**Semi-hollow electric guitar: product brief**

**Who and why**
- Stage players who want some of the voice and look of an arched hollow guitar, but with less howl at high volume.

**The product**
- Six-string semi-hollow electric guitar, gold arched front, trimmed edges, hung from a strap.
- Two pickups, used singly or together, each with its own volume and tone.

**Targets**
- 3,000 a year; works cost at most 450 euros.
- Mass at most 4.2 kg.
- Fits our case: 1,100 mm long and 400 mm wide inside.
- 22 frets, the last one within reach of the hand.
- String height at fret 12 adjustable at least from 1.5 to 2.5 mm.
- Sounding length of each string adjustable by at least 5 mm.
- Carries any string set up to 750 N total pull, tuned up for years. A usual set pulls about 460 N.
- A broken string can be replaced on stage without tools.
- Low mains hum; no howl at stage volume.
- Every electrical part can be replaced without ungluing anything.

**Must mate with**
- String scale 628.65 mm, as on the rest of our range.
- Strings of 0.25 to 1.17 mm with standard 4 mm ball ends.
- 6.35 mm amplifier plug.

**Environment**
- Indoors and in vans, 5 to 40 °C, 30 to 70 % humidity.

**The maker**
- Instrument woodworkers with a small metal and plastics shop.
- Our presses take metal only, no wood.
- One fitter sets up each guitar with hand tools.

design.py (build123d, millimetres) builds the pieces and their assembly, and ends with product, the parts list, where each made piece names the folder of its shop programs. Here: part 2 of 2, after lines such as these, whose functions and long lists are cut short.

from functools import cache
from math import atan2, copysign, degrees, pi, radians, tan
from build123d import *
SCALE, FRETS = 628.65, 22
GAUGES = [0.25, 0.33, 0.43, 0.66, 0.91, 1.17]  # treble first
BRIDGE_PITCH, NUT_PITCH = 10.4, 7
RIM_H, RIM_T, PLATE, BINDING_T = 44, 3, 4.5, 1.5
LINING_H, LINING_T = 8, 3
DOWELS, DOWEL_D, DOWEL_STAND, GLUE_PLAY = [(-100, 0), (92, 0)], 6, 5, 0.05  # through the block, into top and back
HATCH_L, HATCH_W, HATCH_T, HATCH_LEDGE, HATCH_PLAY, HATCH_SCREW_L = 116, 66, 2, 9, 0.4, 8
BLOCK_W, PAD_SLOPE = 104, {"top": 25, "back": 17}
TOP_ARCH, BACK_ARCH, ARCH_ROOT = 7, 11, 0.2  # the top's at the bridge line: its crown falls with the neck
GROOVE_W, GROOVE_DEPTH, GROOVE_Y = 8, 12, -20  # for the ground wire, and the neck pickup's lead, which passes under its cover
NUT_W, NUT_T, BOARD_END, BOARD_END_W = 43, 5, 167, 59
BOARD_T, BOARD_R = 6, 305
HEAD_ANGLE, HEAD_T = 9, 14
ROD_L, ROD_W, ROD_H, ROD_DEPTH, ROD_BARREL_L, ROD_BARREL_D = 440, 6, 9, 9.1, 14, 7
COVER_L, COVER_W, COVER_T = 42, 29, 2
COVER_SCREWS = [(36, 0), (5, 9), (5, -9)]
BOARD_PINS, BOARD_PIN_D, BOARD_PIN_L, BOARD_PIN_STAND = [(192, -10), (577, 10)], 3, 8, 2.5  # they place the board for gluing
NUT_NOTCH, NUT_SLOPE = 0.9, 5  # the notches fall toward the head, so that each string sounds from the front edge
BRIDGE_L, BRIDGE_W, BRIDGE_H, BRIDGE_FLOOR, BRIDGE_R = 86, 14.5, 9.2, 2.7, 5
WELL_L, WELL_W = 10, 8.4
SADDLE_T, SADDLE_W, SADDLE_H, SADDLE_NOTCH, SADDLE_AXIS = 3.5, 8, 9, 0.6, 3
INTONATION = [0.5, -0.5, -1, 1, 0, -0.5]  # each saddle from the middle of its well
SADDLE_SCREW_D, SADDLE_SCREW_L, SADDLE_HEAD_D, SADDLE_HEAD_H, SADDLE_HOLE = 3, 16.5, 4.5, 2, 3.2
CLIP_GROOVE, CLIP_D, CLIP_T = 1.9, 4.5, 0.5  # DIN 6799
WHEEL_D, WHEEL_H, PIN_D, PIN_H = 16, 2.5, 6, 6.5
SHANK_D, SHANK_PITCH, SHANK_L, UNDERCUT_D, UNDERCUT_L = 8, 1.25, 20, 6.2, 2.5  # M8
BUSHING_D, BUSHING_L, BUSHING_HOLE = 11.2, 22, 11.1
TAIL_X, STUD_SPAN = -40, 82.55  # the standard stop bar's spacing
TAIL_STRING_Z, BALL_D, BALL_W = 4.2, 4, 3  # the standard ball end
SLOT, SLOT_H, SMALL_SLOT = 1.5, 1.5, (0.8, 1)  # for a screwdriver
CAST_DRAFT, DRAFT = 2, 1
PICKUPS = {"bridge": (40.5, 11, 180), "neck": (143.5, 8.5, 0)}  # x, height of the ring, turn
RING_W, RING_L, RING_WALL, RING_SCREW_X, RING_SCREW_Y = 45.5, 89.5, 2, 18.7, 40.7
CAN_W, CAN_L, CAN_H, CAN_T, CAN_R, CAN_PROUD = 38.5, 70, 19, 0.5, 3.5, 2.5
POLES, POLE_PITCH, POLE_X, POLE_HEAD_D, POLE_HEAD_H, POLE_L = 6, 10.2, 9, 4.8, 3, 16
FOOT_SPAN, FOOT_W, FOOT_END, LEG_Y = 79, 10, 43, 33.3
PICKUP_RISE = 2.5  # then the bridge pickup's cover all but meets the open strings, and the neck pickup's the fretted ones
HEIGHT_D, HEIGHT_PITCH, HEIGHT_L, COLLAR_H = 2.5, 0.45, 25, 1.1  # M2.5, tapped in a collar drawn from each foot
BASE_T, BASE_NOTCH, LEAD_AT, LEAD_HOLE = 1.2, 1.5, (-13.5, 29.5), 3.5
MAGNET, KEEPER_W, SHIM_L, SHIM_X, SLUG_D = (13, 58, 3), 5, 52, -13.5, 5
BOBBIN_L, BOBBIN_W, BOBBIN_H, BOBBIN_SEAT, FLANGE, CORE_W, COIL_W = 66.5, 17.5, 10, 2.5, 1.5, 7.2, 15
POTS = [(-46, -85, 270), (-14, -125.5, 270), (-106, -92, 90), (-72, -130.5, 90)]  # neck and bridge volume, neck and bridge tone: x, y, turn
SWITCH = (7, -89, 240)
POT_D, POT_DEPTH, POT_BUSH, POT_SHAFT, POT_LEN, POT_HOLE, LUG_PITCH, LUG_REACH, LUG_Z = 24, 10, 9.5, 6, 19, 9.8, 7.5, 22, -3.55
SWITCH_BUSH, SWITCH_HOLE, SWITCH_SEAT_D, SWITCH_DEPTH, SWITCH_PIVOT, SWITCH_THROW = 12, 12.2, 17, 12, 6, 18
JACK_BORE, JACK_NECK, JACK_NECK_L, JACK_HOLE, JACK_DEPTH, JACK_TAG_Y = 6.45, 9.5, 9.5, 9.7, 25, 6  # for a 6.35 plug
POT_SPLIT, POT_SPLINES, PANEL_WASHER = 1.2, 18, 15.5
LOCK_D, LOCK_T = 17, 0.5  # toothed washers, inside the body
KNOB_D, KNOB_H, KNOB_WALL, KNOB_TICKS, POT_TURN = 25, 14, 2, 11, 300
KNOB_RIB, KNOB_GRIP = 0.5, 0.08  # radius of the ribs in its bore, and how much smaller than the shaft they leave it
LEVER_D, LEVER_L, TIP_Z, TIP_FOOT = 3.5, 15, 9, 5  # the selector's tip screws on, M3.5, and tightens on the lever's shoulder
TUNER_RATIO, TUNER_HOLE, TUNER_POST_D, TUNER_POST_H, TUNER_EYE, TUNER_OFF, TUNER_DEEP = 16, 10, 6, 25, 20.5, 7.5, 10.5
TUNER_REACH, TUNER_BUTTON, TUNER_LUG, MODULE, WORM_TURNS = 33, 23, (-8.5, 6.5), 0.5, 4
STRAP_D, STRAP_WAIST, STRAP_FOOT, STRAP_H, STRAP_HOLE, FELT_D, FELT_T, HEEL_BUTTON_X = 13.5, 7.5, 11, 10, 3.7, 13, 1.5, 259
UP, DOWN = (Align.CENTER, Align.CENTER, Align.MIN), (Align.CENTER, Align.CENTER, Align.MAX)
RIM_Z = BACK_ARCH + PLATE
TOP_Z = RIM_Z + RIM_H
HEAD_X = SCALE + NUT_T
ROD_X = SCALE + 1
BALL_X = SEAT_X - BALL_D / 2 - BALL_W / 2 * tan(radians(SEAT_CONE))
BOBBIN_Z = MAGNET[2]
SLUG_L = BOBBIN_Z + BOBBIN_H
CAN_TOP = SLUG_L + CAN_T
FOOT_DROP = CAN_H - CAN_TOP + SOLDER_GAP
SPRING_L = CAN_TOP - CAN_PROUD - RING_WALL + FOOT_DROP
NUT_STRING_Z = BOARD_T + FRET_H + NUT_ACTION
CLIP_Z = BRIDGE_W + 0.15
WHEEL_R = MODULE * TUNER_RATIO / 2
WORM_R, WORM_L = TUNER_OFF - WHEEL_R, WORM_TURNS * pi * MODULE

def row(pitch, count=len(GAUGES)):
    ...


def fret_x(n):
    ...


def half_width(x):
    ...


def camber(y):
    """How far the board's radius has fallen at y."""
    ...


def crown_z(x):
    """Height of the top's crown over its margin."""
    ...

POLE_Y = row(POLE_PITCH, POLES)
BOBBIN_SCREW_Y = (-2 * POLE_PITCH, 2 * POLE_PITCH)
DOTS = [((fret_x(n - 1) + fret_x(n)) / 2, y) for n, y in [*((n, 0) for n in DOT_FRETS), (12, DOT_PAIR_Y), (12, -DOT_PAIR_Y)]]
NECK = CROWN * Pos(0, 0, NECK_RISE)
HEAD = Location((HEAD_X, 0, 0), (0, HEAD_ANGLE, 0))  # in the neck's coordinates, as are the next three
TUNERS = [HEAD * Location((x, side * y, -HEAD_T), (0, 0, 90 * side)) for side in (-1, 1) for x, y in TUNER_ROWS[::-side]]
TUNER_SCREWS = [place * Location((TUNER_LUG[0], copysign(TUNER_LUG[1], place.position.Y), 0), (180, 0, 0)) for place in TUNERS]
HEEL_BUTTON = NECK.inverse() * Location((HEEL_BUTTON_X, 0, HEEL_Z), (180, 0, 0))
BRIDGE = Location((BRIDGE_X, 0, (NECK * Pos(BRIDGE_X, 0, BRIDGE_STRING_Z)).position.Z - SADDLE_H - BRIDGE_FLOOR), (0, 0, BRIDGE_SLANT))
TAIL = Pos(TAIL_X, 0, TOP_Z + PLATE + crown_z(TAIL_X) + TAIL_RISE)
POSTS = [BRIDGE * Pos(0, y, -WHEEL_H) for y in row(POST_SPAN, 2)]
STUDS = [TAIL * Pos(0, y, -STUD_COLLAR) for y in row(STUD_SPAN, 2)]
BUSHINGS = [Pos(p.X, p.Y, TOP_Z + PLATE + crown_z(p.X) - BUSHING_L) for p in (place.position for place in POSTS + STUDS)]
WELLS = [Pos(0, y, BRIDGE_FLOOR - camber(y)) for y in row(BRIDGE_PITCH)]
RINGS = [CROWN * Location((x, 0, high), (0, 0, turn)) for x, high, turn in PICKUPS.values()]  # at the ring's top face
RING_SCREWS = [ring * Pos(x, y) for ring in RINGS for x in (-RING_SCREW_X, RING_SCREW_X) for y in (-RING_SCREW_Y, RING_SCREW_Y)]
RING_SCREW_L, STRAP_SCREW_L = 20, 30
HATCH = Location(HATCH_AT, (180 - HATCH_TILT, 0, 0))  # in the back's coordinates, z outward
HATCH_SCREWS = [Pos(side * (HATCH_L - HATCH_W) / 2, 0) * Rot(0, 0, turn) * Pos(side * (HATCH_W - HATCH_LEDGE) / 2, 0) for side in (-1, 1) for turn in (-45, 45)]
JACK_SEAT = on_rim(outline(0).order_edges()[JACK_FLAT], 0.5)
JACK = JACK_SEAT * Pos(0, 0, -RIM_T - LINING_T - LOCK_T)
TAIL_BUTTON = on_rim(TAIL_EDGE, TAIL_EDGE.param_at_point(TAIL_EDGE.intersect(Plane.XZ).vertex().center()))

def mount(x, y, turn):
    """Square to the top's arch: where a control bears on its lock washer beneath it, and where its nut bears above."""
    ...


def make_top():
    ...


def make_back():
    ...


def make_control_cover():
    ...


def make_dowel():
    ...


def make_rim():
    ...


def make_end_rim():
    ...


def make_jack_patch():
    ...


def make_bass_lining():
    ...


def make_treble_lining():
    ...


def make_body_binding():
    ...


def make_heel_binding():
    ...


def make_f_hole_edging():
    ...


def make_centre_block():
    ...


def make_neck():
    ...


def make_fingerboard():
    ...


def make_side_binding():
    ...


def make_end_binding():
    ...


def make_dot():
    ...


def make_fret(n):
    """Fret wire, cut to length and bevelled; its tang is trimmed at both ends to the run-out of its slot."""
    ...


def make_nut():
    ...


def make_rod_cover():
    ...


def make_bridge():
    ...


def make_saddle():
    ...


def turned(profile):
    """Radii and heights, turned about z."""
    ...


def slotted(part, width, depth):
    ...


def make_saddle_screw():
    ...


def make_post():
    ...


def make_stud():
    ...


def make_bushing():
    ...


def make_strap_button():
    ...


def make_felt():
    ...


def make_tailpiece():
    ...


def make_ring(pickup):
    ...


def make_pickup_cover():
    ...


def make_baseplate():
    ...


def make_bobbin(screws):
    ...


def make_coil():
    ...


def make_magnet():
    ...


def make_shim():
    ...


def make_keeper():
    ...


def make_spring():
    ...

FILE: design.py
def make_knob():
    ceiling, lean = KNOB_H - KNOB_WALL, tan(radians(2 * DRAFT))
    outer, inner, hub, bore = KNOB_D / 2, KNOB_D / 2 - KNOB_WALL, POT_SHAFT / 2 + 1.8, POT_SHAFT / 2 + 0.1
    with BuildPart() as knob:
        add(turned([(0, KNOB_H), (0, ceiling), (bore, ceiling), (bore + 0.08, 4), (hub, 4), (hub + 8 * lean, ceiling),
                    (inner - ceiling * lean, ceiling), (inner, 0), (outer, 0), (outer - KNOB_H * lean, KNOB_H)]))
        fillet(knob.edges().group_by(Axis.Z)[-1], 1)
        with Locations((0, 0, KNOB_H)):
            Cone(7, 6.7, 0.3, align=UP)
            with PolarLocations(9.2, KNOB_TICKS, angular_range=POT_TURN, endpoint=True, start_angle=120):
                Box(2.6, 1, 0.6, mode=Mode.SUBTRACT)
        with Locations((0, 0, ceiling)):  # a web stands in the shaft's split, and thin ribs press on its springy end
            Box(POT_SPLIT - 0.1, 2 * bore + 0.2, 3, align=DOWN)
            with PolarLocations(POT_SHAFT / 2 + KNOB_RIB - KNOB_GRIP / 2, POT_SPLINES // 3, start_angle=180 / POT_SPLINES):
                Cylinder(KNOB_RIB, 4, align=DOWN)
    return knob.part


# Bought parts


def crossed(screw, size):
    """With a cross recess in its head."""
    with BuildPart() as head:
        add(screw)
        with Locations((0, 0, screw.bounding_box().max.Z)):
            for turn in (0, 90):
                Box(size, size / 5, size / 2, rotation=(0, 0, turn), mode=Mode.SUBTRACT)
    return head.part


def make_wood_screw(d, long):
    return crossed(turned([(0, -long), (0.05 * d, -long), (d / 2, 1.2 * d - long), (d / 2, -d / 2), (d, 0), (0, 0)]), d)


def make_pan_screw(d, long, head, high, point):
    return crossed(turned([(0, -long), (d / 2 - min(point, 0.4 * d), -long), (d / 2, point - long), (d / 2, 0), (head / 2, 0), (head / 2, high / 2), (0.3 * head, high), (0, high)]), d)


def make_pole_screw():
    return slotted(turned([(0, -POLE_L), (1.5, -POLE_L), (1.5, 0), (POLE_HEAD_D / 2, 0), (POLE_HEAD_D / 2, POLE_HEAD_H - 0.4), (1.5, POLE_HEAD_H), (0, POLE_HEAD_H)]), *SMALL_SLOT)


def make_clip():
    with BuildPart() as clip:
        Cylinder(CLIP_D / 2, CLIP_T, align=UP)
        Hole(CLIP_GROOVE / 2)
        Box(CLIP_D, 0.8 * CLIP_GROOVE, 2 * CLIP_T, align=(Align.MIN, Align.CENTER, Align.CENTER), mode=Mode.SUBTRACT)
    return clip.part


def make_string_ball():
    with BuildPart() as ball:  # an upright barrel, with the string twisted round its groove; its rims bear over and under the string's way
        Cylinder(BALL_D / 2, BALL_W)
        Hole(BALL_D / 4)
        Torus(BALL_D / 2, BALL_W / 6, mode=Mode.SUBTRACT)
    return ball.part


def make_pin(d, long):
    with BuildPart() as pin:
        Cylinder(d / 2, long, align=UP)
        chamfer(pin.edges().filter_by(GeomType.CIRCLE), d / 10)
    return pin.part


def make_rod_bar():
    start, axis = ROD_BARREL_L + 0.3, ROD_H / 3
    with BuildPart() as flat:
        with Locations((start, 0, 2 * axis)):
            Box(ROD_L - start, ROD_W, axis, align=(Align.MIN, Align.CENTER, Align.MIN))
        with Locations((start + 5, 0), (ROD_L - 5, 0)):
            Box(10, ROD_W, ROD_H, align=UP)  # end blocks, threaded right and left
        with Locations(Location((ROD_L / 2, 0, axis), (0, 90, 0))):
            Cylinder(2.53, ROD_L - 4, mode=Mode.SUBTRACT)
    return flat.part


def make_rod():
    with BuildPart() as rod:
        with BuildSketch(Plane((0, 0, ROD_H / 3), z_dir=(1, 0, 0))) as barrel:
            Circle(ROD_BARREL_D / 2)
        extrude(amount=ROD_BARREL_L)
        with BuildSketch(barrel.workplanes[0]):
            RegularPolygon(2, 6, major_radius=False)  # for a 4 mm hexagon key
        extrude(amount=ROD_BARREL_L - 6, mode=Mode.SUBTRACT)
        with Locations(Location((ROD_BARREL_L - 1, 0, ROD_H / 3), (0, 90, 0))):
            Cylinder(2.5, ROD_L - ROD_BARREL_L - 2, align=UP)
    return rod.part


def make_tuner_housing(side):
    lug = (TUNER_LUG[0], -side * TUNER_LUG[1])
    with BuildPart() as housing:  # the head's back is z = 0, the button points along +x
        with BuildSketch(Plane.XY.offset(-TUNER_DEEP)):
            with Locations((0, side * TUNER_OFF / 2)):
                RectangleRounded(16, TUNER_OFF + 13, 5)
        extrude(amount=TUNER_DEEP)
        fillet(housing.faces().sort_by(Axis.Z)[0].edges(), 2.5)
        with BuildSketch():
            SlotArc(Edge.make_line((0, 0), lug), 6)
            with Locations(lug):
                Circle(1.2, mode=Mode.SUBTRACT)
        extrude(amount=-2.5)
        with Locations((*lug, -2.5)):
            Cylinder(2.4, TUNER_DEEP, align=DOWN, mode=Mode.SUBTRACT)
        with Locations(Location((0, side * TUNER_OFF, -TUNER_DEEP / 2), (0, 90, 0))):
            Cylinder(3.6, 13, align=UP)
            Cylinder(2.05, 14, align=UP, mode=Mode.SUBTRACT)
            Cylinder(WORM_R + MODULE + 0.2, WORM_L + 0.1, mode=Mode.SUBTRACT)
        with Locations((0, 0, -TUNER_DEEP / 2)):
            Cylinder(WHEEL_R + MODULE + 0.2, 3.1, mode=Mode.SUBTRACT)
        Cylinder(TUNER_HOLE / 2 - 0.1, 6, align=UP)
        Cylinder(4, 7, align=UP, mode=Mode.SUBTRACT)
        Cylinder(TUNER_POST_D / 2 + 0.05, 8, mode=Mode.SUBTRACT)
    return housing.part


def make_tuner_bushing():
    bore = TUNER_POST_D / 2 + 0.05
    with BuildPart() as bushing:
        add(turned([(bore, 1.5), (4, 1.5), (4, HEAD_T), (7.2, HEAD_T), (6.6, HEAD_T + 0.8), (bore, HEAD_T + 0.8)]))
        with BuildSketch(Plane.XY.offset(HEAD_T + 0.8)):
            RegularPolygon(5, 6, major_radius=False)
            Circle(bore, mode=Mode.SUBTRACT)
        extrude(amount=2.7)
    return bushing.part


def make_tuner_post():
    r = TUNER_POST_D / 2
    with BuildPart() as post:
        with BuildSketch(Plane.XZ):
            with BuildLine():
                shank = Polyline((r, TUNER_EYE - 3), (r, -3.9), (0, -3.9), (0, TUNER_POST_H), (r - 0.6, TUNER_POST_H), (r, TUNER_POST_H - 0.6), (r, TUNER_EYE + 3))
                ThreePointArc(shank @ 1, (r - 0.7, TUNER_EYE), shank @ 0)
            make_face()
        revolve(axis=Axis.Z)
        with BuildSketch(Plane.XY.offset(-TUNER_DEEP / 2)):  # the worm wheel
            Circle(WHEEL_R - 1.25 * MODULE)
            flank = [(WHEEL_R + MODULE * out, MODULE * half) for out, half in ((-1.5, 0.7), (0, 0.6), (0.9, 0.22))]
            with PolarLocations(0, TUNER_RATIO):
                Polygon(*((x, -y) for x, y in flank), *flank[::-1], align=None)
        extrude(amount=1.5, both=True)
        with Locations(Location((0, 0, TUNER_EYE), (90, 0, 0))):
            Cylinder(0.9, 2 * TUNER_POST_D, mode=Mode.SUBTRACT)
    return post.part


def make_tuner_button():
    lead, root = pi * MODULE, WORM_R - 1.25 * MODULE
    with BuildPart() as groove:  # one turn of the worm's
        with BuildSketch(Plane.XZ):
            Polygon((root, -0.33 * MODULE), (root + 3 * MODULE, -1.42 * MODULE), (root + 3 * MODULE, 1.42 * MODULE), (root, 0.33 * MODULE), align=None)
        sweep(path=Edge.make_helix(lead, lead, root), is_frenet=True)
    with BuildPart() as worm:
        Cylinder(WORM_R + MODULE, WORM_L, rotation=(0, 0, 45))
        for k in range(-WORM_TURNS // 2 - 1, WORM_TURNS // 2 + 1):
            add(groove.part.moved(Pos(0, 0, k * lead)), mode=Mode.SUBTRACT)
    with BuildPart() as button:  # along x, with a gap of the worm toward -y
        with BuildSketch():
            with Locations((TUNER_REACH - 9, 0)):
                Ellipse(9, TUNER_BUTTON / 2)
        extrude(amount=3, both=True)
        fillet(button.edges().filter_by(GeomType.ELLIPSE), 2.4)
        with Locations(Location((13.2, 0, 0), (0, 90, 0))):
            Cylinder(3.4, 6, align=UP)
            Cylinder(2, 12, align=DOWN)
        add(Plane((0, 0, 0), x_dir=(0, -1, 0), z_dir=(1, 0, 0)) * worm.part)
    return button.part


def make_pot():
    with BuildPart() as pot:  # its lock washer lies on z = 0
        Cylinder(POT_D / 2, POT_DEPTH, align=DOWN)
        with Locations((0, -LUG_REACH / 2 + 2.5, LUG_Z + 0.95)):
            Box(3 * LUG_PITCH - 1, LUG_REACH - 5, 1.4)
        with BuildSketch(Plane.XY.offset(LUG_Z)):
            for x in row(LUG_PITCH, 3):
                with Locations((x, -LUG_REACH / 2)):
                    Rectangle(2.2, LUG_REACH)
                with Locations((x, 1 - LUG_REACH)):
                    Circle(0.6, mode=Mode.SUBTRACT)
        extrude(amount=0.25, both=True)
        Cylinder(POT_BUSH / 2, POT_BUSH, align=UP)
        with Locations((0, 0, -1.5)):
            Cylinder(POT_SHAFT / 2 + 0.06, 2 * POT_BUSH, align=UP, mode=Mode.SUBTRACT)
            Cylinder(POT_BUSH / 2 + 0.1, 1.2, align=UP, mode=Mode.SUBTRACT)
    return pot.part

def make_pot_shaft():
    with BuildPart() as shaft:  # splined and split; its rotor keeps it in the case
        with Locations((0, 0, -1.4)):
            Cylinder(POT_BUSH / 2, 1, align=UP)
        with Locations((0, 0, POT_LEN)):
            Cylinder(POT_SHAFT / 2, POT_LEN + 1.4, align=DOWN)
            Box(POT_SPLIT, 10, 8, align=DOWN, mode=Mode.SUBTRACT)
            with PolarLocations(POT_SHAFT / 2, POT_SPLINES):
                Box(0.5, 0.4, 8, align=DOWN, mode=Mode.SUBTRACT)
    return shaft.part


def make_panel_nut(bore, flats):
    with BuildPart() as nut:
        Cylinder(PANEL_WASHER / 2, 0.5, align=UP)
        with BuildSketch(Plane.XY.offset(0.5)):
            RegularPolygon(flats / 2, 6, major_radius=False)
        extrude(amount=2)
        Hole(bore / 2)
    return nut.part


def make_lock_washer(bush):
    with BuildPart() as washer:
        Cylinder(LOCK_D / 2, LOCK_T, align=UP)
        Hole(bush / 2 + 0.1)
        with PolarLocations(bush / 2, 12):
            Box(2.4, 1.2, 2 * LOCK_T, mode=Mode.SUBTRACT)
    return washer.part


def make_capacitor():
    low = -POT_DEPTH - 3.2
    with BuildPart() as capacitor:  # in its pot's coordinates, from the wiper's lug to the case
        with BuildLine():
            leads = FilletPolyline((0, 1 - LUG_REACH, LUG_Z + 1), (0, 1 - LUG_REACH, low), (0, 2, low), (0, 2, -POT_DEPTH), radius=1)
        with BuildSketch(Plane(leads @ 0, z_dir=leads % 0)):
            Circle(0.5)
        sweep()
        with Locations(Location((0, -10, low), (90, 0, 0))):
            Cylinder(3, 12)
    return capacitor.part


SWITCH_LUGS = [(-6, 0), (0, 4), (6, 0), (0, -4)]  # neck, out, bridge, frame

def make_switch():
    with BuildPart() as switch:
        Cylinder(SWITCH_SEAT_D / 2, 1, align=DOWN)
        with Locations((0, 0, -1)):
            Box(18, 13, SWITCH_DEPTH - 1, align=DOWN)
        with Locations(*((x, y, -SWITCH_DEPTH) for x, y in SWITCH_LUGS)):
            Box(2.5, 0.6, 4, align=DOWN)
        Cylinder(SWITCH_BUSH / 2, SWITCH_PIVOT + 2.5, align=UP)
        with Locations((0, 0, SWITCH_PIVOT - 4.1)):
            Cylinder(4.05, SWITCH_BUSH, align=UP, mode=Mode.SUBTRACT)
    return switch.part


def make_switch_lever():
    with BuildPart() as lever:
        Sphere(4)
        Cylinder(TIP_FOOT / 2, TIP_Z, align=UP)
        Cylinder(LEVER_D / 2, LEVER_L, align=UP)
    return lever.part


def make_switch_tip():
    with BuildPart() as tip:
        add(turned([(0, LEVER_L + 1), (LEVER_D / 2, LEVER_L + 1), (LEVER_D / 2, TIP_Z + 1), (LEVER_D / 2 + 0.1, TIP_Z + 1), (LEVER_D / 2 + 0.1, TIP_Z), (TIP_FOOT / 2, TIP_Z),
                    (3.5, 17), (3.5, 19.5), (0, 19.5)]))
        fillet(tip.edges().group_by(Axis.Z)[-1], 2.4)
    return tip.part


def make_jack():
    with BuildPart() as jack:  # its lock washer lies on z = 0
        Box(16, 19, JACK_DEPTH, align=DOWN)
        Cylinder(JACK_NECK / 2, JACK_NECK_L, align=UP)
        with Locations((0, 0, JACK_NECK_L)):
            Hole(JACK_BORE / 2, 31)
        with Locations(*((0, y, -JACK_DEPTH) for y in (JACK_TAG_Y, -JACK_TAG_Y))):
            Box(2, 0.5, 6, align=DOWN)
    return jack.part


# Places
PICKUP_PLACES = [ring * Pos(0, 0, CAN_PROUD - CAN_TOP) for ring in RINGS]
SADDLES = [BRIDGE * well * Pos(x, 0) for well, x in zip(WELLS, INTONATION)]
SADDLE_SCREWS = [BRIDGE * well * Location((BRIDGE_W / 2, 0, SADDLE_AXIS), (0, 90, 0)) for well in WELLS]
BALLS = [TAIL * Pos(BALL_X, y, TAIL_STRING_Z) for y in row(BRIDGE_PITCH)]
WORMS = [NECK * place * Pos(0, -copysign(TUNER_OFF, place.position.Y), -TUNER_DEEP / 2) * Rot(180 * (place.position.Y > 0), 0, 0) for place in TUNERS]
ROD = NECK * Location((ROD_X, 0, -ROD_DEPTH), (0, 0, 180))
HEIGHT_SCREWS = [ring * Pos(0, y) for ring in RINGS for y in row(FOOT_SPAN, 2)]
STRAP_SEATS = [TAIL_BUTTON, NECK * HEEL_BUTTON]


def in_pickups(*spots):
    return [place * Pos(spot) for place in PICKUP_PLACES for spot in spots]


POLE_SCREWS = in_pickups(*((POLE_X, y, CAN_TOP - POLE_HEAD_H) for y in POLE_Y))


def fret(n):
    return NECK * Pos(fret_x(n), 0, BOARD_T) * make_fret(n)


def side_binding(side):
    slant = degrees(atan2(NUT_W - BOARD_END_W, 2 * (SCALE - BOARD_END)))
    return NECK * Location((BOARD_END, side * BOARD_END_W / 2, 0), (0, 0, side * slant)) * Location((0, BINDING_T * (side < 0), 0), (90, 0, 0))


def copies(part, places):
    return [place * part for place in places]


if __name__ == "__main__":
    pots, pot_nuts = zip(*(mount(*pot) for pot in POTS))
    switch, switch_nut = mount(*SWITCH)
    lever = switch * Location((0, 0, SWITCH_PIVOT), (0, SWITCH_THROW, 0))
    tuners = [NECK * place for place in TUNERS]
    linings = [Pos(0, 0, RIM_Z), Pos(0, 0, TOP_Z - LINING_H)]
    recess = Pos(0, 0, RIM_Z) * HATCH
    assembly = Compound(children=[
        Pos(0, 0, TOP_Z) * make_top(),  # Top-1
        Pos(0, 0, RIM_Z) * make_back(),  # Back-1
        Pos(0, 0, RIM_Z) * make_rim(),  # Rim-1
        Pos(0, 0, RIM_Z) * make_end_rim(),  # End rim-1
        Pos(0, 0, TOP_Z) * make_centre_block(),  # Centre block-1
        *copies(make_bass_lining(), linings),  # Bass lining
        *copies(make_treble_lining(), linings),  # Treble lining
        Pos(0, 0, RIM_Z + LINING_H) * make_jack_patch(),  # Jack patch-1
        *copies(make_dowel(), [Pos(x, y, RIM_Z + RIM_H / 2) for x, y in DOWELS]),  # Dowel
        *copies(make_body_binding(), [Pos(0, 0, BACK_ARCH), Pos(0, 0, TOP_Z)]),  # Body binding
        Pos(0, 0, BACK_ARCH) * make_heel_binding(),  # Heel binding-1
        recess * make_control_cover(),  # Control cover-1
        *copies(make_wood_screw(2, HATCH_SCREW_L), [recess * place * Pos(0, 0, HATCH_T) for place in HATCH_SCREWS]),  # Control cover screw
        Pos(0, 0, TOP_Z) * make_f_hole_edging(),  # F-hole edging-1
        NECK * make_neck(),  # Neck-1
        ROD * make_rod_bar(),  # Truss rod bar-1
        ROD * make_rod(),  # Truss rod-1
        *copies(make_pin(BOARD_PIN_D, BOARD_PIN_L), [NECK * Pos(x, y, BOARD_PIN_STAND - BOARD_PIN_L) for x, y in BOARD_PINS]),  # Board pin
        NECK * make_fingerboard(),  # Fingerboard-1
        *copies(make_side_binding(), [side_binding(-1), side_binding(1)]),  # Side binding
        NECK * Pos(BOARD_END, 0) * Plane.YZ.location * make_end_binding(),  # End binding-1
        *copies(make_dot(), [NECK * Pos(x, y, BOARD_T - camber(y)) for x, y in DOTS]),  # Dot
        fret(1),  # Fret 1-1
        fret(2),  # Fret 2-1
        fret(3),  # Fret 3-1
        fret(4),  # Fret 4-1
        fret(5),  # Fret 5-1
        fret(6),  # Fret 6-1
        fret(7),  # Fret 7-1
        fret(8),  # Fret 8-1
        fret(9),  # Fret 9-1
        fret(10),  # Fret 10-1
        fret(11),  # Fret 11-1
        fret(12),  # Fret 12-1
        fret(13),  # Fret 13-1
        fret(14),  # Fret 14-1
        fret(15),  # Fret 15-1
        fret(16),  # Fret 16-1
        fret(17),  # Fret 17-1
        fret(18),  # Fret 18-1
        fret(19),  # Fret 19-1
        fret(20),  # Fret 20-1
        fret(21),  # Fret 21-1
        fret(22),  # Fret 22-1
        NECK * Pos(SCALE + NUT_T / 2, 0) * make_nut(),  # Nut-1
        NECK * HEAD * make_rod_cover(),  # Rod cover-1
        *copies(make_wood_screw(2, 10), [NECK * HEAD * Pos(x, y, COVER_T) for x, y in COVER_SCREWS]),  # Cover screw
        *copies(make_tuner_housing(1), tuners[:3]),  # Treble tuner housing
        *copies(make_tuner_housing(-1), tuners[3:]),  # Bass tuner housing
        *copies(make_tuner_bushing(), tuners),  # Tuner bushing
        *copies(make_tuner_post(), tuners),  # Tuner post
        *copies(make_tuner_button(), WORMS),  # Tuner button
        *copies(make_pan_screw(2.2, 9.5, 4.2, 1.8, 1.8), [NECK * place * Pos(0, 0, 2.5) for place in TUNER_SCREWS]),  # Tuner screw
        *copies(make_bushing(), BUSHINGS),  # Bushing
        *copies(make_post(), POSTS),  # Thumbwheel post
        BRIDGE * make_bridge(),  # Bridge-1
        *copies(make_saddle(), SADDLES),  # Saddle
        *copies(make_saddle_screw(), SADDLE_SCREWS),  # Saddle screw
        *copies(make_clip(), [place * Pos(0, 0, -CLIP_Z - CLIP_T) for place in SADDLE_SCREWS]),  # Saddle clip
        *copies(make_stud(), STUDS),  # Stud
        TAIL * make_tailpiece(),  # Tailpiece-1
        *copies(make_string_ball(), BALLS),  # String ball
        RINGS[0] * make_ring("bridge"),  # Bridge pickup ring-1
        RINGS[1] * make_ring("neck"),  # Neck pickup ring-1
        *copies(make_wood_screw(2, RING_SCREW_L), RING_SCREWS),  # Ring screw
        *copies(make_pan_screw(HEIGHT_D, HEIGHT_L, 5, 2.1, 0.3), HEIGHT_SCREWS),  # Height screw
        *copies(make_spring(), in_pickups(*((0, y, -FOOT_DROP) for y in row(FOOT_SPAN, 2)))),  # Height spring
        *copies(make_baseplate(), PICKUP_PLACES),  # Baseplate
        *copies(make_magnet(), PICKUP_PLACES),  # Magnet
        *copies(make_keeper(), in_pickups((POLE_X, 0))),  # Keeper
        *copies(make_shim(), in_pickups((SHIM_X, 0))),  # Shim
        *copies(make_bobbin(True), in_pickups((POLE_X, 0, BOBBIN_Z))),  # Screw bobbin
        *copies(make_bobbin(False), in_pickups((-POLE_X, 0, BOBBIN_Z))),  # Slug bobbin
        *copies(make_coil(), in_pickups((POLE_X, 0, BOBBIN_Z), (-POLE_X, 0, BOBBIN_Z))),  # Coil
        *copies(make_pin(SLUG_D, SLUG_L), in_pickups(*((-POLE_X, y) for y in POLE_Y))),  # Slug
        *copies(make_pole_screw(), POLE_SCREWS),  # Pole screw
        *copies(make_pan_screw(2.2, 9.5, 4.2, 1.8, 1.8), [place * Rot(180, 0, 0) for place in in_pickups(*((x, y, -BASE_T) for x in (-POLE_X, POLE_X) for y in BOBBIN_SCREW_Y))]),  # Bobbin screw
        *copies(make_pickup_cover(), PICKUP_PLACES),  # Pickup cover
        *copies(make_pot(), pots),  # Pot
        *copies(make_pot_shaft(), pots),  # Pot shaft
        *copies(make_lock_washer(POT_BUSH), [*pots, JACK]),  # Lock washer
        *copies(make_panel_nut(POT_BUSH, 12.7), pot_nuts),  # Pot nut
        *copies(make_knob(), [pot * Pos(0, 0, POT_LEN - KNOB_H + KNOB_WALL) for pot in pots]),  # Knob
        pots[2] * make_capacitor(),  # Neck capacitor-1
        pots[3] * make_capacitor(),  # Bridge capacitor-1
        switch * make_switch(),  # Switch-1
        switch * make_lock_washer(SWITCH_BUSH),  # Switch lock washer-1
        switch_nut * make_panel_nut(SWITCH_BUSH, 13.4),  # Switch nut-1
        lever * make_switch_lever(),  # Switch lever-1
        lever * make_switch_tip(),  # Switch tip-1
        JACK * make_jack(),  # Jack-1
        JACK_SEAT * make_panel_nut(JACK_NECK, 12.7),  # Jack nut-1
        *copies(make_felt(), STRAP_SEATS),  # Felt washer
        *copies(make_strap_button(), [seat * Pos(0, 0, FELT_T) for seat in STRAP_SEATS]),  # Strap button
        *copies(make_wood_screw(3.5, STRAP_SCREW_L), [seat * Pos(0, 0, FELT_T + STRAP_H) for seat in STRAP_SEATS]),  # Strap screw
    ])

    def names(piece, count, first=1):
        return [f"{piece}-{k}" for k in range(first, first + count)]

    def spot(place, *at):
        return list((place * Pos(*at)).position) if at else list(place.position)

    def way(place, *along):
        return list(Vector(spot(place, *along)) - place.position)

    def made(name, material, finish, **more):
        return {name: {"folder": name.lower().replace(" ", "_").replace("-", "_"), "material": material, "finish": finish, **more}}

    def thread(male, d, pitch, start, end):
        return {"threads": [{"male": male, "d": d, "pitch": pitch, "from": start, "to": end}]}

    def unit(name, material, finish, grams, **more):
        return {"bought": name, "material": material, "finish": finish, "grams": grams, **more}

    def hinge(name, place, axis, on="frame", **more):
        return {"name": name, "type": "hinge", "on": on, "moves": name, "at": spot(place), "axis": way(place, *axis), **more}

    def cable(d, finish, points, bodies=()):
        """The first points ride on `bodies`, the others on the frame."""
        ways = [(Vector(b) - Vector(a)).normalized() for a, b in zip([points[0], *points], [*points[1:], points[-1]])]
        return {"d": d, "finish": finish, "through": [[body, list(point), list(along)] for body, point, along in zip([*bodies, *["frame"] * len(points)], points, ways)]}

    def string(k):
        r, nut_y, turn = GAUGES[k] / 2, row(NUT_PITCH)[k], copysign(1, TUNERS[k].position.Y)
        wrap = [Vector(spot(tuners[k] * Rot(0, 0, 180 + turn * a), TUNER_POST_D / 2 - 0.6 + r, 0, TUNER_EYE - 1 + a / 450)) for a in range(0, 451, 45)]
        rests = [Vector(p) for p in (spot(BALLS[k], BALL_D / 4, 0, 0), spot(SADDLES[k], 1, 0, SADDLE_H + 1.4 * r),
                                     *(spot(NECK, SCALE + x, nut_y, NUT_STRING_Z - camber(nut_y) - x * tan(radians(NUT_SLOPE)) + r) for x in (0, NUT_T)), wrap[0])]
        spans = [(a, b, (b - a).normalized()) for a, b in zip(rests, rests[1:])]
        line = cable(2 * r, "nickel", [*wrap, Vector(spot(tuners[k], 0, 0, TUNER_EYE))])
        line["through"][:1] = [["frame", list(point), list(along)] for a, b, along in spans for point in (a + along * 0.3, b - along * 0.3)]
        for point in line["through"][1:3]:
            point[0] = f"saddle {k + 1}"
        return line

    def wire(finish, start, end, *between, bodies=()):
        """From one solder point to another, hanging into the chamber."""
        between = between or [[(start[0] + end[0]) / 2, (start[1] + end[1]) / 2, min(start[2], end[2]) - 9]]
        return cable(1.2, finish + " plastic", [start, *between, end], bodies)

    def lug(pot, k):
        return spot(pots[pot], row(LUG_PITCH, 3)[k], 1 - LUG_REACH, LUG_Z - 0.3)

    def case(pot):
        return spot(pots[pot], 6, 4, -POT_DEPTH)

    def harness():
        bridge_x, low = PICKUPS["bridge"][0], TOP_Z - 25
        window = [[bridge_x, -BLOCK_W / 2 + 10, low], [bridge_x - 10, -BLOCK_W / 2 - 10, low]]
        groove = [[PICKUPS["neck"][0] - 12, GROOVE_Y + 8, TOP_Z - 12], *([x, GROOVE_Y, TOP_Z - 10] for x in (PICKUPS["neck"][0] - 25, bridge_x + 22)), [bridge_x + 8, GROOVE_Y - 8, TOP_Z - 12]]
        tags = [spot(switch, x, y, -SWITCH_DEPTH - 4) for x, y in SWITCH_LUGS]
        tip, sleeve = (spot(JACK, 0, y, -JACK_DEPTH - 6) for y in (-JACK_TAG_Y, JACK_TAG_Y))
        wires = []
        for volume, pickup, route in ((0, PICKUP_PLACES[1], groove + window), (1, PICKUP_PLACES[0], window)):
            (x, y), end, on = LEAD_AT, POLE_Y[-1] + COIL_W / 2, [f"pickup {2 - volume}"] * 3
            coil, below = BOBBIN_Z + BOBBIN_H / 2, spot(pickup, x, y, -10)
            wires += [cable(0.6, "black plastic", [spot(pickup, POLE_X * side, -end - out, coil) for side, out in ((1, 0), (0, 0.5), (-1, 0))], on),  # coils in series
                      cable(0.6, "black plastic", [spot(pickup, POLE_X, end, coil), spot(pickup, POLE_X + 3, end + 0.6, BOBBIN_Z), spot(pickup, POLE_X + 3, end - 1, 0)], on),
                      wire("red", spot(pickup, x, y + 2, coil), lug(volume, 2), spot(pickup, x, y, 0), below, *route, bodies=on[:2]),
                      wire("black", spot(pickup, x + 4, y, -BASE_T), case(volume), below, *route, bodies=on[:1]),
                      wire("black", lug(volume, 0), case(volume)), wire("red", lug(volume, 2), lug(volume + 2, 0)),
                      wire("white", lug(volume, 1), tags[2 * volume]), wire("black", case(volume), case(volume + 2))]
        return wires + [wire("white", tags[1], tip), wire("black", tags[3], case(0)), wire("black", case(2), case(3)), wire("black", case(3), sleeve),
                        wire("black", [TAIL_X, -STUD_SPAN / 2 - BUSHING_D / 2, TOP_Z - 4], case(0), [TAIL_X, -BLOCK_W / 2 - 6, TOP_Z - 5], [TAIL_X, -BLOCK_W / 2 - 18, TOP_Z - 14])]

    def put(pieces, place=Location(), along=(0, 0, 1), travel=40, **more):
        return {"put": pieces, "from": way(place, *along), "travel": travel, **more}

    def pickup_steps(k):
        place, six, four = PICKUP_PLACES[k], 1 + 6 * k, 1 + 4 * k
        ring = ("Bridge", "Neck")[k] + " pickup ring-1"
        return [{"group": f"screw coil {k}", "steps": [{"put": [f"Screw bobbin-{k + 1}"]}, {"put": [f"Coil-{2 * k + 1}"], "in_place": "wound"}]},
                {"group": f"slug coil {k}", "steps": [{"put": [f"Slug bobbin-{k + 1}"]}, {"put": [f"Coil-{2 * k + 2}"], "in_place": "wound"}, put(names("Slug", 6, six), place)]},
                {"group": f"pickup {k}", "steps": [
                    {"put": [f"Baseplate-{k + 1}"]}, *(put([piece], place) for piece in (f"Magnet-{k + 1}", f"Keeper-{k + 1}", f"Shim-{k + 1}", f"@screw coil {k}", f"@slug coil {k}")),
                    put(names("Bobbin screw", 4, four), place, (0, 0, -1)), put(names("Pole screw", 6, six), place), put([f"Pickup cover-{k + 1}"], place),
                    put(names("Height spring", 2, 2 * k + 1), place), put([ring], place), put(names("Height screw", 2, 2 * k + 1), place)]},
                put([f"@pickup {k}"], place, travel=60), put(names("Ring screw", 4, four), place)]

    def fitted(name, steps, washer, place, back, middle):
        """With its lock washer on, in through the back and up into its hole; `middle` is the control's own."""
        out = Vector(way(place, 0, 0, -back))
        stops = [Vector(spot(place, *middle)) + out, Vector(spot(recess, 0, 0, -26)), Vector(spot(recess, 0, 0, 40))]
        return [{"group": name, "steps": [*steps, put([washer], place)]}, {"put": [f"@{name}"], "path": [list(out), *(list(b - a) for a, b in zip(stops, stops[1:]))]}]

    def pot_steps(k):
        capacitor = {3: "Neck", 4: "Bridge"}.get(k)
        steps = [{"put": [f"Pot-{k}", f"Pot shaft-{k}"]}, *([put([f"{capacitor} capacitor-1"], pots[k - 1], (0, 0, -1))] if capacitor else [])]
        return [*fitted(f"pot {k}", steps, f"Lock washer-{k}", pots[k - 1], 26, (0, -5, 1.5)), put([f"Pot nut-{k}"], pots[k - 1])]

    TUNER = "guitar tuning machine 16:1, sealed, post 25, 3 + 3 with round buttons"
    POT = "guitar potentiometer 500 kohm log, 24 mm, split knurled shaft, with nut and washer"
    TOGGLE = "guitar selector toggle switch M12, three-way leaf, with nut and tip"
    SOCKET = "guitar output jack socket 6.35 mm mono, long bush, with nut and washer"
    TRUSS = "dual-action truss rod 440 mm, 4 mm hexagon socket"

    IVORY, BLACK, DARK, STEEL = "#efe3c4 plastic", "black plastic", "#2a1a12 paint", "free-cutting steel 11SMnPb30"
    M8_MALE = thread(True, SHANK_D, SHANK_PITCH, [0, 0, -UNDERCUT_L], [0, 0, -SHANK_L])
    housings = names("Treble tuner housing", 3) + names("Bass tuner housing", 3)
    PICKUP_PARTS = {"Baseplate": 1, "Magnet": 1, "Keeper": 1, "Shim": 1, "Screw bobbin": 1, "Slug bobbin": 1, "Coil": 2, "Slug": POLES, "Bobbin screw": 4, "Pickup cover": 1}
    frets = [f"Fret {n + 1}-1" for n in range(FRETS)]
    travel = (WELL_L - SADDLE_T) / 2 - 0.05
    drop = POSTS[1].position.Z - TOP_Z - PLATE - crown_z(POSTS[1].position.X - WHEEL_D / 2)
    lift = [RING_WALL + SPRING_L + BASE_T + COLLAR_H - HEIGHT_L, PICKUP_RISE]  # a pickup sinks until its feet reach the screws' tips
    six, four, poles = range(1, 7), range(1, 5), range(1, 2 * POLES + 1)

    product = {
        "name": "Semi-hollow electric guitar",
        "yearly": 3000,
        "pieces": {
            **made("Top", "maple", "#cf9c36 paint"), **made("Back", "maple", DARK), **made("Rim", "plywood", DARK), **made("End rim", "plywood", DARK),
            **made("Centre block", "mahogany", "mahogany"), **made("Bass lining", "plywood", "mahogany"), **made("Treble lining", "plywood", "mahogany"),
            **made("Jack patch", "plywood", "mahogany"), **made("Dowel", "beech", "beech"), **made("Control cover", "ABS", BLACK), **made("Heel binding", "ABS", IVORY),
            **made("Body binding", "ABS", IVORY), **made("F-hole edging", "ABS", IVORY), **made("Side binding", "ABS", IVORY), **made("End binding", "ABS", IVORY),
            **made("Neck", "mahogany", "#17110e paint"), **made("Fingerboard", "rosewood", "rosewood"),
            **made("Dot", "ABS", "white plastic"), **made("Nut", "ABS", IVORY), **made("Rod cover", "ABS", BLACK), **made("Knob", "ABS", BLACK),
            **made("Bridge", "aluminium", "chrome"), **made("Tailpiece", "aluminium", "chrome"),
            **made("Saddle", "zinc", "chrome", **thread(False, SADDLE_SCREW_D, 0.5, [-SADDLE_T / 2, 0, SADDLE_AXIS], [SADDLE_T / 2, 0, SADDLE_AXIS])),
            **made("Saddle screw", "cold-heading steel C10C", "nickel", **thread(True, SADDLE_SCREW_D, 0.5, [0, 0, -1], [0, 0, -SADDLE_SCREW_L])),
            **made("Thumbwheel post", STEEL, "chrome", **M8_MALE), **made("Stud", STEEL, "chrome", **M8_MALE),
            **made("Bushing", STEEL, "nickel", **thread(False, SHANK_D, SHANK_PITCH, [0, 0, 0], [0, 0, BUSHING_L])),
            **made("Strap button", "brass C360", "chrome"), **made("Felt washer", "felt", "black felt"),
            **made("Bridge pickup ring", "ABS", BLACK), **made("Neck pickup ring", "ABS", BLACK), **made("Pickup cover", "nickel silver", "chrome"),
            **made("Baseplate", "nickel silver", "nickel silver"), **made("Keeper", "mild steel S235", "zinc steel"), **made("Shim", "ABS", BLACK),
            **made("Screw bobbin", "ABS", BLACK), **made("Slug bobbin", "ABS", BLACK),
            "Slug": {"bought": f"ISO2338 {SLUG_D}x{SLUG_L}", "finish": "nickel"},  # unhardened mild steel, which carries the flux
            **made("Height spring", "stainless steel 304", "stainless steel"),
            "Magnet": unit("alnico 5 bar magnet 58 x 13 x 3", "alnico", "dark grey", 16),
            "Coil": unit("enamelled copper winding wire 0.063 mm, 5000 turns, 3.8 kohm", "copper", "copper", 20),
            "Pole screw": unit("humbucker pole screw M3x16, slotted fillister head 4.8", "steel", "nickel", 1.2, **thread(True, 3, -0.5, [0, 0, 0], [0, 0, -POLE_L])),
            "Bobbin screw": {"bought": "TAPPING 2.2x9.5"}, "Tuner screw": {"bought": "TAPPING 2.2x9.5"}, "Saddle clip": {"bought": "DIN6799 1.9"},
            "Height screw": {"bought": f"ISO7045 M{HEIGHT_D}x{HEIGHT_L}", "finish": "blackened steel"}, "Ring screw": {"bought": f"WOOD 2x{RING_SCREW_L}", "finish": "blackened steel"},
            "Cover screw": {"bought": "WOOD 2x10", "finish": "nickel"}, "Strap screw": {"bought": f"WOOD 3.5x{STRAP_SCREW_L}", "finish": "chrome"},
            "Control cover screw": {"bought": f"WOOD 2x{HATCH_SCREW_L}", "finish": "blackened steel"}, "Board pin": {"bought": f"ISO2338 {BOARD_PIN_D}x{BOARD_PIN_L}"},
            "Lock washer": unit("internal-tooth lock washer for a 3/8 in bush, 9.7 x 17 x 0.5", "spring steel", "zinc steel", 0.6),
            "Switch lock washer": unit("internal-tooth lock washer for an M12 bush, 12.2 x 17 x 0.5", "spring steel", "zinc steel", 0.4),
            **{f"Fret {n}": unit(f"fret wire 2.7 x 1.2, tang 0.5, 0.9 over its barbs, cut to {2 * half_width(fret_x(n)):.1f}", "nickel silver", "nickel", 1.6) for n in range(1, FRETS + 1)},
            "String ball": unit("ball end of a guitar string", "brass", "brass", 0.2),  # part of its string, which pulls it into its seat
            "Truss rod bar": unit(TRUSS, "steel", "steel", 64), "Truss rod": unit(TRUSS, "steel", "black steel", 68),
            **{f"{side} tuner housing": unit(TUNER, "zinc alloy", "chrome", 17, **thread(False, 8, 0.75, [0, 0, 6], [0, 0, 0])) for side in ("Treble", "Bass")},
            "Tuner bushing": unit(TUNER, "brass", "chrome", 4, **thread(True, 8, 0.75, [0, 0, 1.5], [0, 0, HEAD_T])),
            "Tuner post": unit(TUNER, "steel", "chrome", 6), "Tuner button": unit(TUNER, "zinc alloy", "chrome", 11),
            "Pot": unit(POT, "zinc steel", "zinc steel", 20, **thread(True, POT_BUSH, 0.794, [0, 0, 1], [0, 0, POT_BUSH])),
            "Pot shaft": unit(POT, "aluminium", "aluminium", 2.2),
            "Pot nut": unit(POT, "nickel brass", "nickel", 1.8, **thread(False, POT_BUSH, 0.794, [0, 0, 0], [0, 0, 2.5])),
            "Neck capacitor": unit("film capacitor 15 nF 100 V, axial", "polyester", "yellow plastic", 1),
            "Bridge capacitor": unit("film capacitor 22 nF 100 V, axial", "polyester", "yellow plastic", 1),
            "Switch": unit(TOGGLE, "steel", "nickel", 18, **thread(True, SWITCH_BUSH, 1, [0, 0, 0.5], [0, 0, SWITCH_PIVOT + 2.5])),
            "Switch nut": unit(TOGGLE, "brass", "chrome", 1.1, **thread(False, SWITCH_BUSH, 1, [0, 0, 0], [0, 0, 2.5])),
            "Switch lever": unit(TOGGLE, "brass", "chrome", 3, **thread(True, LEVER_D, 0.6, [0, 0, TIP_Z], [0, 0, LEVER_L])),
            "Switch tip": unit(TOGGLE, "ABS", BLACK, 0.25, **thread(False, LEVER_D, 0.6, [0, 0, TIP_Z + 1], [0, 0, LEVER_L + 1])),
            "Jack": unit(SOCKET, "brass, nickel-plated", "nickel", 7, **thread(True, JACK_NECK, 0.794, [0, 0, 0], [0, 0, JACK_NECK_L])),
            "Jack nut": unit(SOCKET, "brass, nickel-plated", "nickel", 1.2, **thread(False, JACK_NECK, 0.794, [0, 0, 0], [0, 0, 2.5])),
        },
        "bodies": {
            "frame": ["Centre block-1"],
            **{f"button {k}": [f"Tuner button-{k}"] for k in six}, **{f"post {k}": [f"Tuner post-{k}"] for k in six},
            **{f"knob {k}": [f"Pot shaft-{k}", f"Knob-{k}"] for k in four},
            **{f"saddle {k}": [f"Saddle-{k}"] for k in six}, **{f"saddle screw {k}": [f"Saddle screw-{k}", f"Saddle clip-{k}"] for k in six},
            **{f"thumbwheel {k}": [f"Thumbwheel post-{k}"] for k in (1, 2)},
            **{f"pickup {p}": [copy for piece, n in PICKUP_PARTS.items() for copy in names(piece, n, n * (p - 1) + 1)] for p in (1, 2)},
            **{f"height screw {k}": [f"Height screw-{k}"] for k in four}, **{f"pole {k}": [f"Pole screw-{k}"] for k in poles},
            "bridge": ["Bridge-1"], "selector": ["Switch lever-1", "Switch tip-1"], "truss rod": ["Truss rod-1"],
        },
        "joins": [
            *([a, b, "glue"] for a, others in {
                "Rim-1": ["Centre block-1", "Top-1", "Back-1", *names("Bass lining", 2), *names("Treble lining", 2), "Jack patch-1"],
                **{dowel: ["Centre block-1", "Top-1", "Back-1"] for dowel in names("Dowel", 2)}, **{pin: ["Neck-1", "Fingerboard-1"] for pin in names("Board pin", 2)},
                "Top-1": ["Centre block-1", "Bass lining-2", "Treble lining-2", "Body binding-2", "F-hole edging-1"],
                "Back-1": ["Centre block-1", "Bass lining-1", "Treble lining-1", "Body binding-1", "Heel binding-1"],
                "End rim-1": ["Centre block-1", "Rim-1", "Top-1", "Back-1"],
                "Neck-1": ["Centre block-1", "End rim-1", "Top-1", "Fingerboard-1", "Nut-1"],
                "Fingerboard-1": [*names("Side binding", 2), "End binding-1", *names("Dot", len(DOTS))]}.items() for b in others),
            *([copy, "Fingerboard-1", "press"] for copy in frets),
            *([f"Bushing-{k}", wood, "press"] for k in four for wood in ("Top-1", "Centre block-1")), *([f"Knob-{k}", f"Pot shaft-{k}", "press"] for k in four),
            *(["Tailpiece-1", copy, "rests"] for copy in names("Stud", 2)),  # hooked round the studs, and held there by the strings' pull
            *([f"Slug-{6 * p + k}", f"Slug bobbin-{p + 1}", "press"] for p in (0, 1) for k in six),
            *(join for p in (1, 2) for join in (
                [f"Pickup cover-{p}", f"Baseplate-{p}", "solder"],  # a spot from an iron on each foot
                [f"Coil-{2 * p - 1}", f"Screw bobbin-{p}", "linked"], [f"Coil-{2 * p}", f"Slug bobbin-{p}", "linked"])),
            ["Neck capacitor-1", "Pot-3", "solder"], ["Bridge capacitor-1", "Pot-4", "solder"],
        ],
        "joints": [
            *(hinge(f"button {k}", WORMS[k - 1], (1, 0, 0), holds_by=[f"Tuner button-{k}", housings[k - 1]]) for k in six),
            *(hinge(f"post {k}", tuners[k - 1], (0, 0, 1), holds_by=[f"Tuner post-{k}", housings[k - 1]]) for k in six),
            *(hinge(f"knob {k}", pots[k - 1], (0, 0, -1), range=[-POT_TURN / 2, POT_TURN / 2], holds_by=[f"Pot shaft-{k}", f"Pot-{k}"]) for k in four),
            hinge("selector", lever, (0, -1, 0), range=[0, 2 * SWITCH_THROW], holds_by=["Switch lever-1", "Switch-1"]),
            hinge("truss rod", ROD * Pos(0, 0, ROD_H / 3), (1, 0, 0), range=[-720, 720], holds_by=["Truss rod-1", "Truss rod bar-1"]),
            *(hinge(f"pickup {p}", RINGS[p - 1], (0, 0, 1), type="slide", range=lift) for p in (1, 2)),
            *(hinge(f"height screw {k}", HEIGHT_SCREWS[k - 1], (0, 0, -1), range=[end * 360 / HEIGHT_PITCH for end in lift]) for k in four),
            *(hinge(f"pole {k}", POLE_SCREWS[k - 1], (0, 0, 1), on=f"pickup {1 + (k > POLES)}", type="screw", pitch=0.5, range=[-360, 720 * POLE_L], comes_out=True) for k in poles),
            *(hinge(f"thumbwheel {k}", POSTS[k - 1], (0, 0, 1), type="screw", pitch=SHANK_PITCH, range=[-drop * 360 / SHANK_PITCH, 720]) for k in (1, 2)),
            # The strings press the bridge onto its wheels, and it tilts when only one is turned
            hinge("bridge", BRIDGE, (0, 0, 1), type="slide", range=[-drop, 2.5], lifts_off=True),
            *(hinge(f"saddle screw {k}", SADDLE_SCREWS[k - 1], (0, 0, -1), on="bridge", range=[720 * (end - INTONATION[k - 1]) for end in (-travel, travel)]) for k in six),
            *(hinge(f"saddle {k}", SADDLES[k - 1], (1, 0, 0), on="bridge", type="slide", range=[end - INTONATION[k - 1] for end in (-travel, travel)]) for k in six),
        ],
        "couples": [
            *({"follows": f"post {k}", "drive": f"button {k}", "ratio": copysign(1 / TUNER_RATIO, -TUNERS[k - 1].position.Y), "between": [f"Tuner post-{k}", f"Tuner button-{k}"]} for k in six),
            *({"follows": f"saddle {k}", "drive": f"saddle screw {k}", "ratio": 0.5 / 360, "between": [f"Saddle-{k}", f"Saddle screw-{k}"]} for k in six),
            *(couple for p in (1, 2) for couple in (
                {"follows": f"pickup {p}", "drive": f"height screw {2 * p - 1}", "ratio": HEIGHT_PITCH / 360, "between": [f"Baseplate-{p}", f"Height screw-{2 * p - 1}"]},
                {"follows": f"height screw {2 * p}", "drive": f"pickup {p}", "ratio": 360 / HEIGHT_PITCH, "between": [f"Height screw-{2 * p}", f"Baseplate-{p}"]})),
        ],
        "springs": [{"copy": f"Height spring-{k + 1}", "from": ["frame", spot(place, 0, 0, -RING_WALL)], "to": [f"pickup {k // 2 + 1}", spot(place, 0, 0, -RING_WALL - SPRING_L)]}
                    for k, place in enumerate(HEIGHT_SCREWS)],
        "followers": [{"joint": "bridge", "between": ["Bridge-1", *names("Thumbwheel post", 2)], "toward": -1}],
        "cables": [*(string(k) for k in range(len(GAUGES))), *harness()],
        "order": [
            {"put": ["Rim-1"]}, put(["Centre block-1"], travel=60), put(["End rim-1"], travel=60), put(names("Dowel", 2), travel=60), put(["Jack patch-1"]),
            put(["Bass lining-2", "Treble lining-2"]), put(["Bass lining-1", "Treble lining-1"], along=(0, 0, -1)),
            put(["Back-1"], along=(0, 0, -1)), put(["Top-1"]), *(put([copy], along=(0, 0, -1)) for copy in ("Body binding-1", "Heel binding-1")), put(["Body binding-2", "F-hole edging-1"]),
            {"group": "neck", "steps": [{"put": ["Neck-1"]}, *(put(pieces, NECK) for pieces in (
                ["Truss rod bar-1", "Truss rod-1"], names("Board pin", 2), ["Fingerboard-1"], ["End binding-1"], names("Side binding", 2), names("Dot", len(DOTS)), frets))]},
            put(["@neck"], travel=70),
            put(names("Bushing", 4)),  # the treble stud's traps the bared end of the ground wire, which is laid in first
            *pickup_steps(1), *pickup_steps(0),
            *fitted("jack", [{"put": ["Jack-1"]}], "Lock washer-5", JACK, 14, (0, 0, -11)), put(["Jack nut-1"], JACK),
            *fitted("switch", [{"put": ["Switch-1", "Switch lever-1"]}], "Switch lock washer-1", switch, 24, (0, 0, 0)), put(["Switch nut-1"], switch), put(["Switch tip-1"], lever),
            *(step for k in (3, 4, 1, 2) for step in pot_steps(k)), *(put([f"Knob-{k}"], pots[k - 1]) for k in four),
            put(["Control cover-1"], recess), put(names("Control cover screw", 4), recess),  # once the leads are soldered through the opening
            put(["Nut-1"], NECK),
            *(put([housings[k - 1], f"Tuner post-{k}", f"Tuner button-{k}"], tuners[0], (0, 0, -1)) for k in six),
            put(names("Tuner bushing", 6), tuners[0]), put(names("Tuner screw", 6), tuners[0], (0, 0, -1)),
            *(put([f"{piece}-{k}"], STRAP_SEATS[k - 1]) for k in (1, 2) for piece in ("Felt washer", "Strap button", "Strap screw")),
            put(names("Thumbwheel post", 2) + names("Stud", 2)), put(["Tailpiece-1"], along=(-1, 0, 0), travel=20),
            {"group": "bridge", "steps": [{"put": ["Bridge-1"]}, put(names("Saddle", 6)), put(names("Saddle screw", 6), BRIDGE, (1, 0, 0)), put(names("Saddle clip", 6))]},
            put(["@bridge"]), put(names("String ball", 6), along=(-1, 0, 0), travel=20), put(["Rod cover-1"], NECK * HEAD), put(names("Cover screw", 3), NECK * HEAD),
        ],
        "show": [
            {"move": {f"button {k}": 720 for k in six}, "seconds": 2},
            {"move": {"selector": 2 * SWITCH_THROW}, "seconds": 0.6},
            {"move": {f"knob {k}": POT_TURN / 2 for k in four}, "seconds": 1},
            {"move": {f"knob {k}": -POT_TURN / 2 for k in four}, "seconds": 1.4},
            {"move": {"selector": 0, **{f"knob {k}": 0 for k in four}}, "seconds": 1},
        ],
        "spec": {"size": [980, 360, None], "grams": 3500,
                 "loads": [{"on": "Tailpiece-1", "newtons": 750, "way": [1, 0, 0.2]}, {"on": "Bridge-1", "newtons": 170, "way": [0, 0, -1]},
                           {"on": "Neck-1", "newtons": 750, "way": way(NECK, -1, 0, 0), "at": spot(NECK, HEAD_X, 0, NUT_STRING_Z)},
                           {"on": "Tuner post-3", "newtons": 125, "way": way(NECK * HEAD, -1, 0, 0), "at": spot(tuners[2], 0, 0, TUNER_EYE)}]},
    }
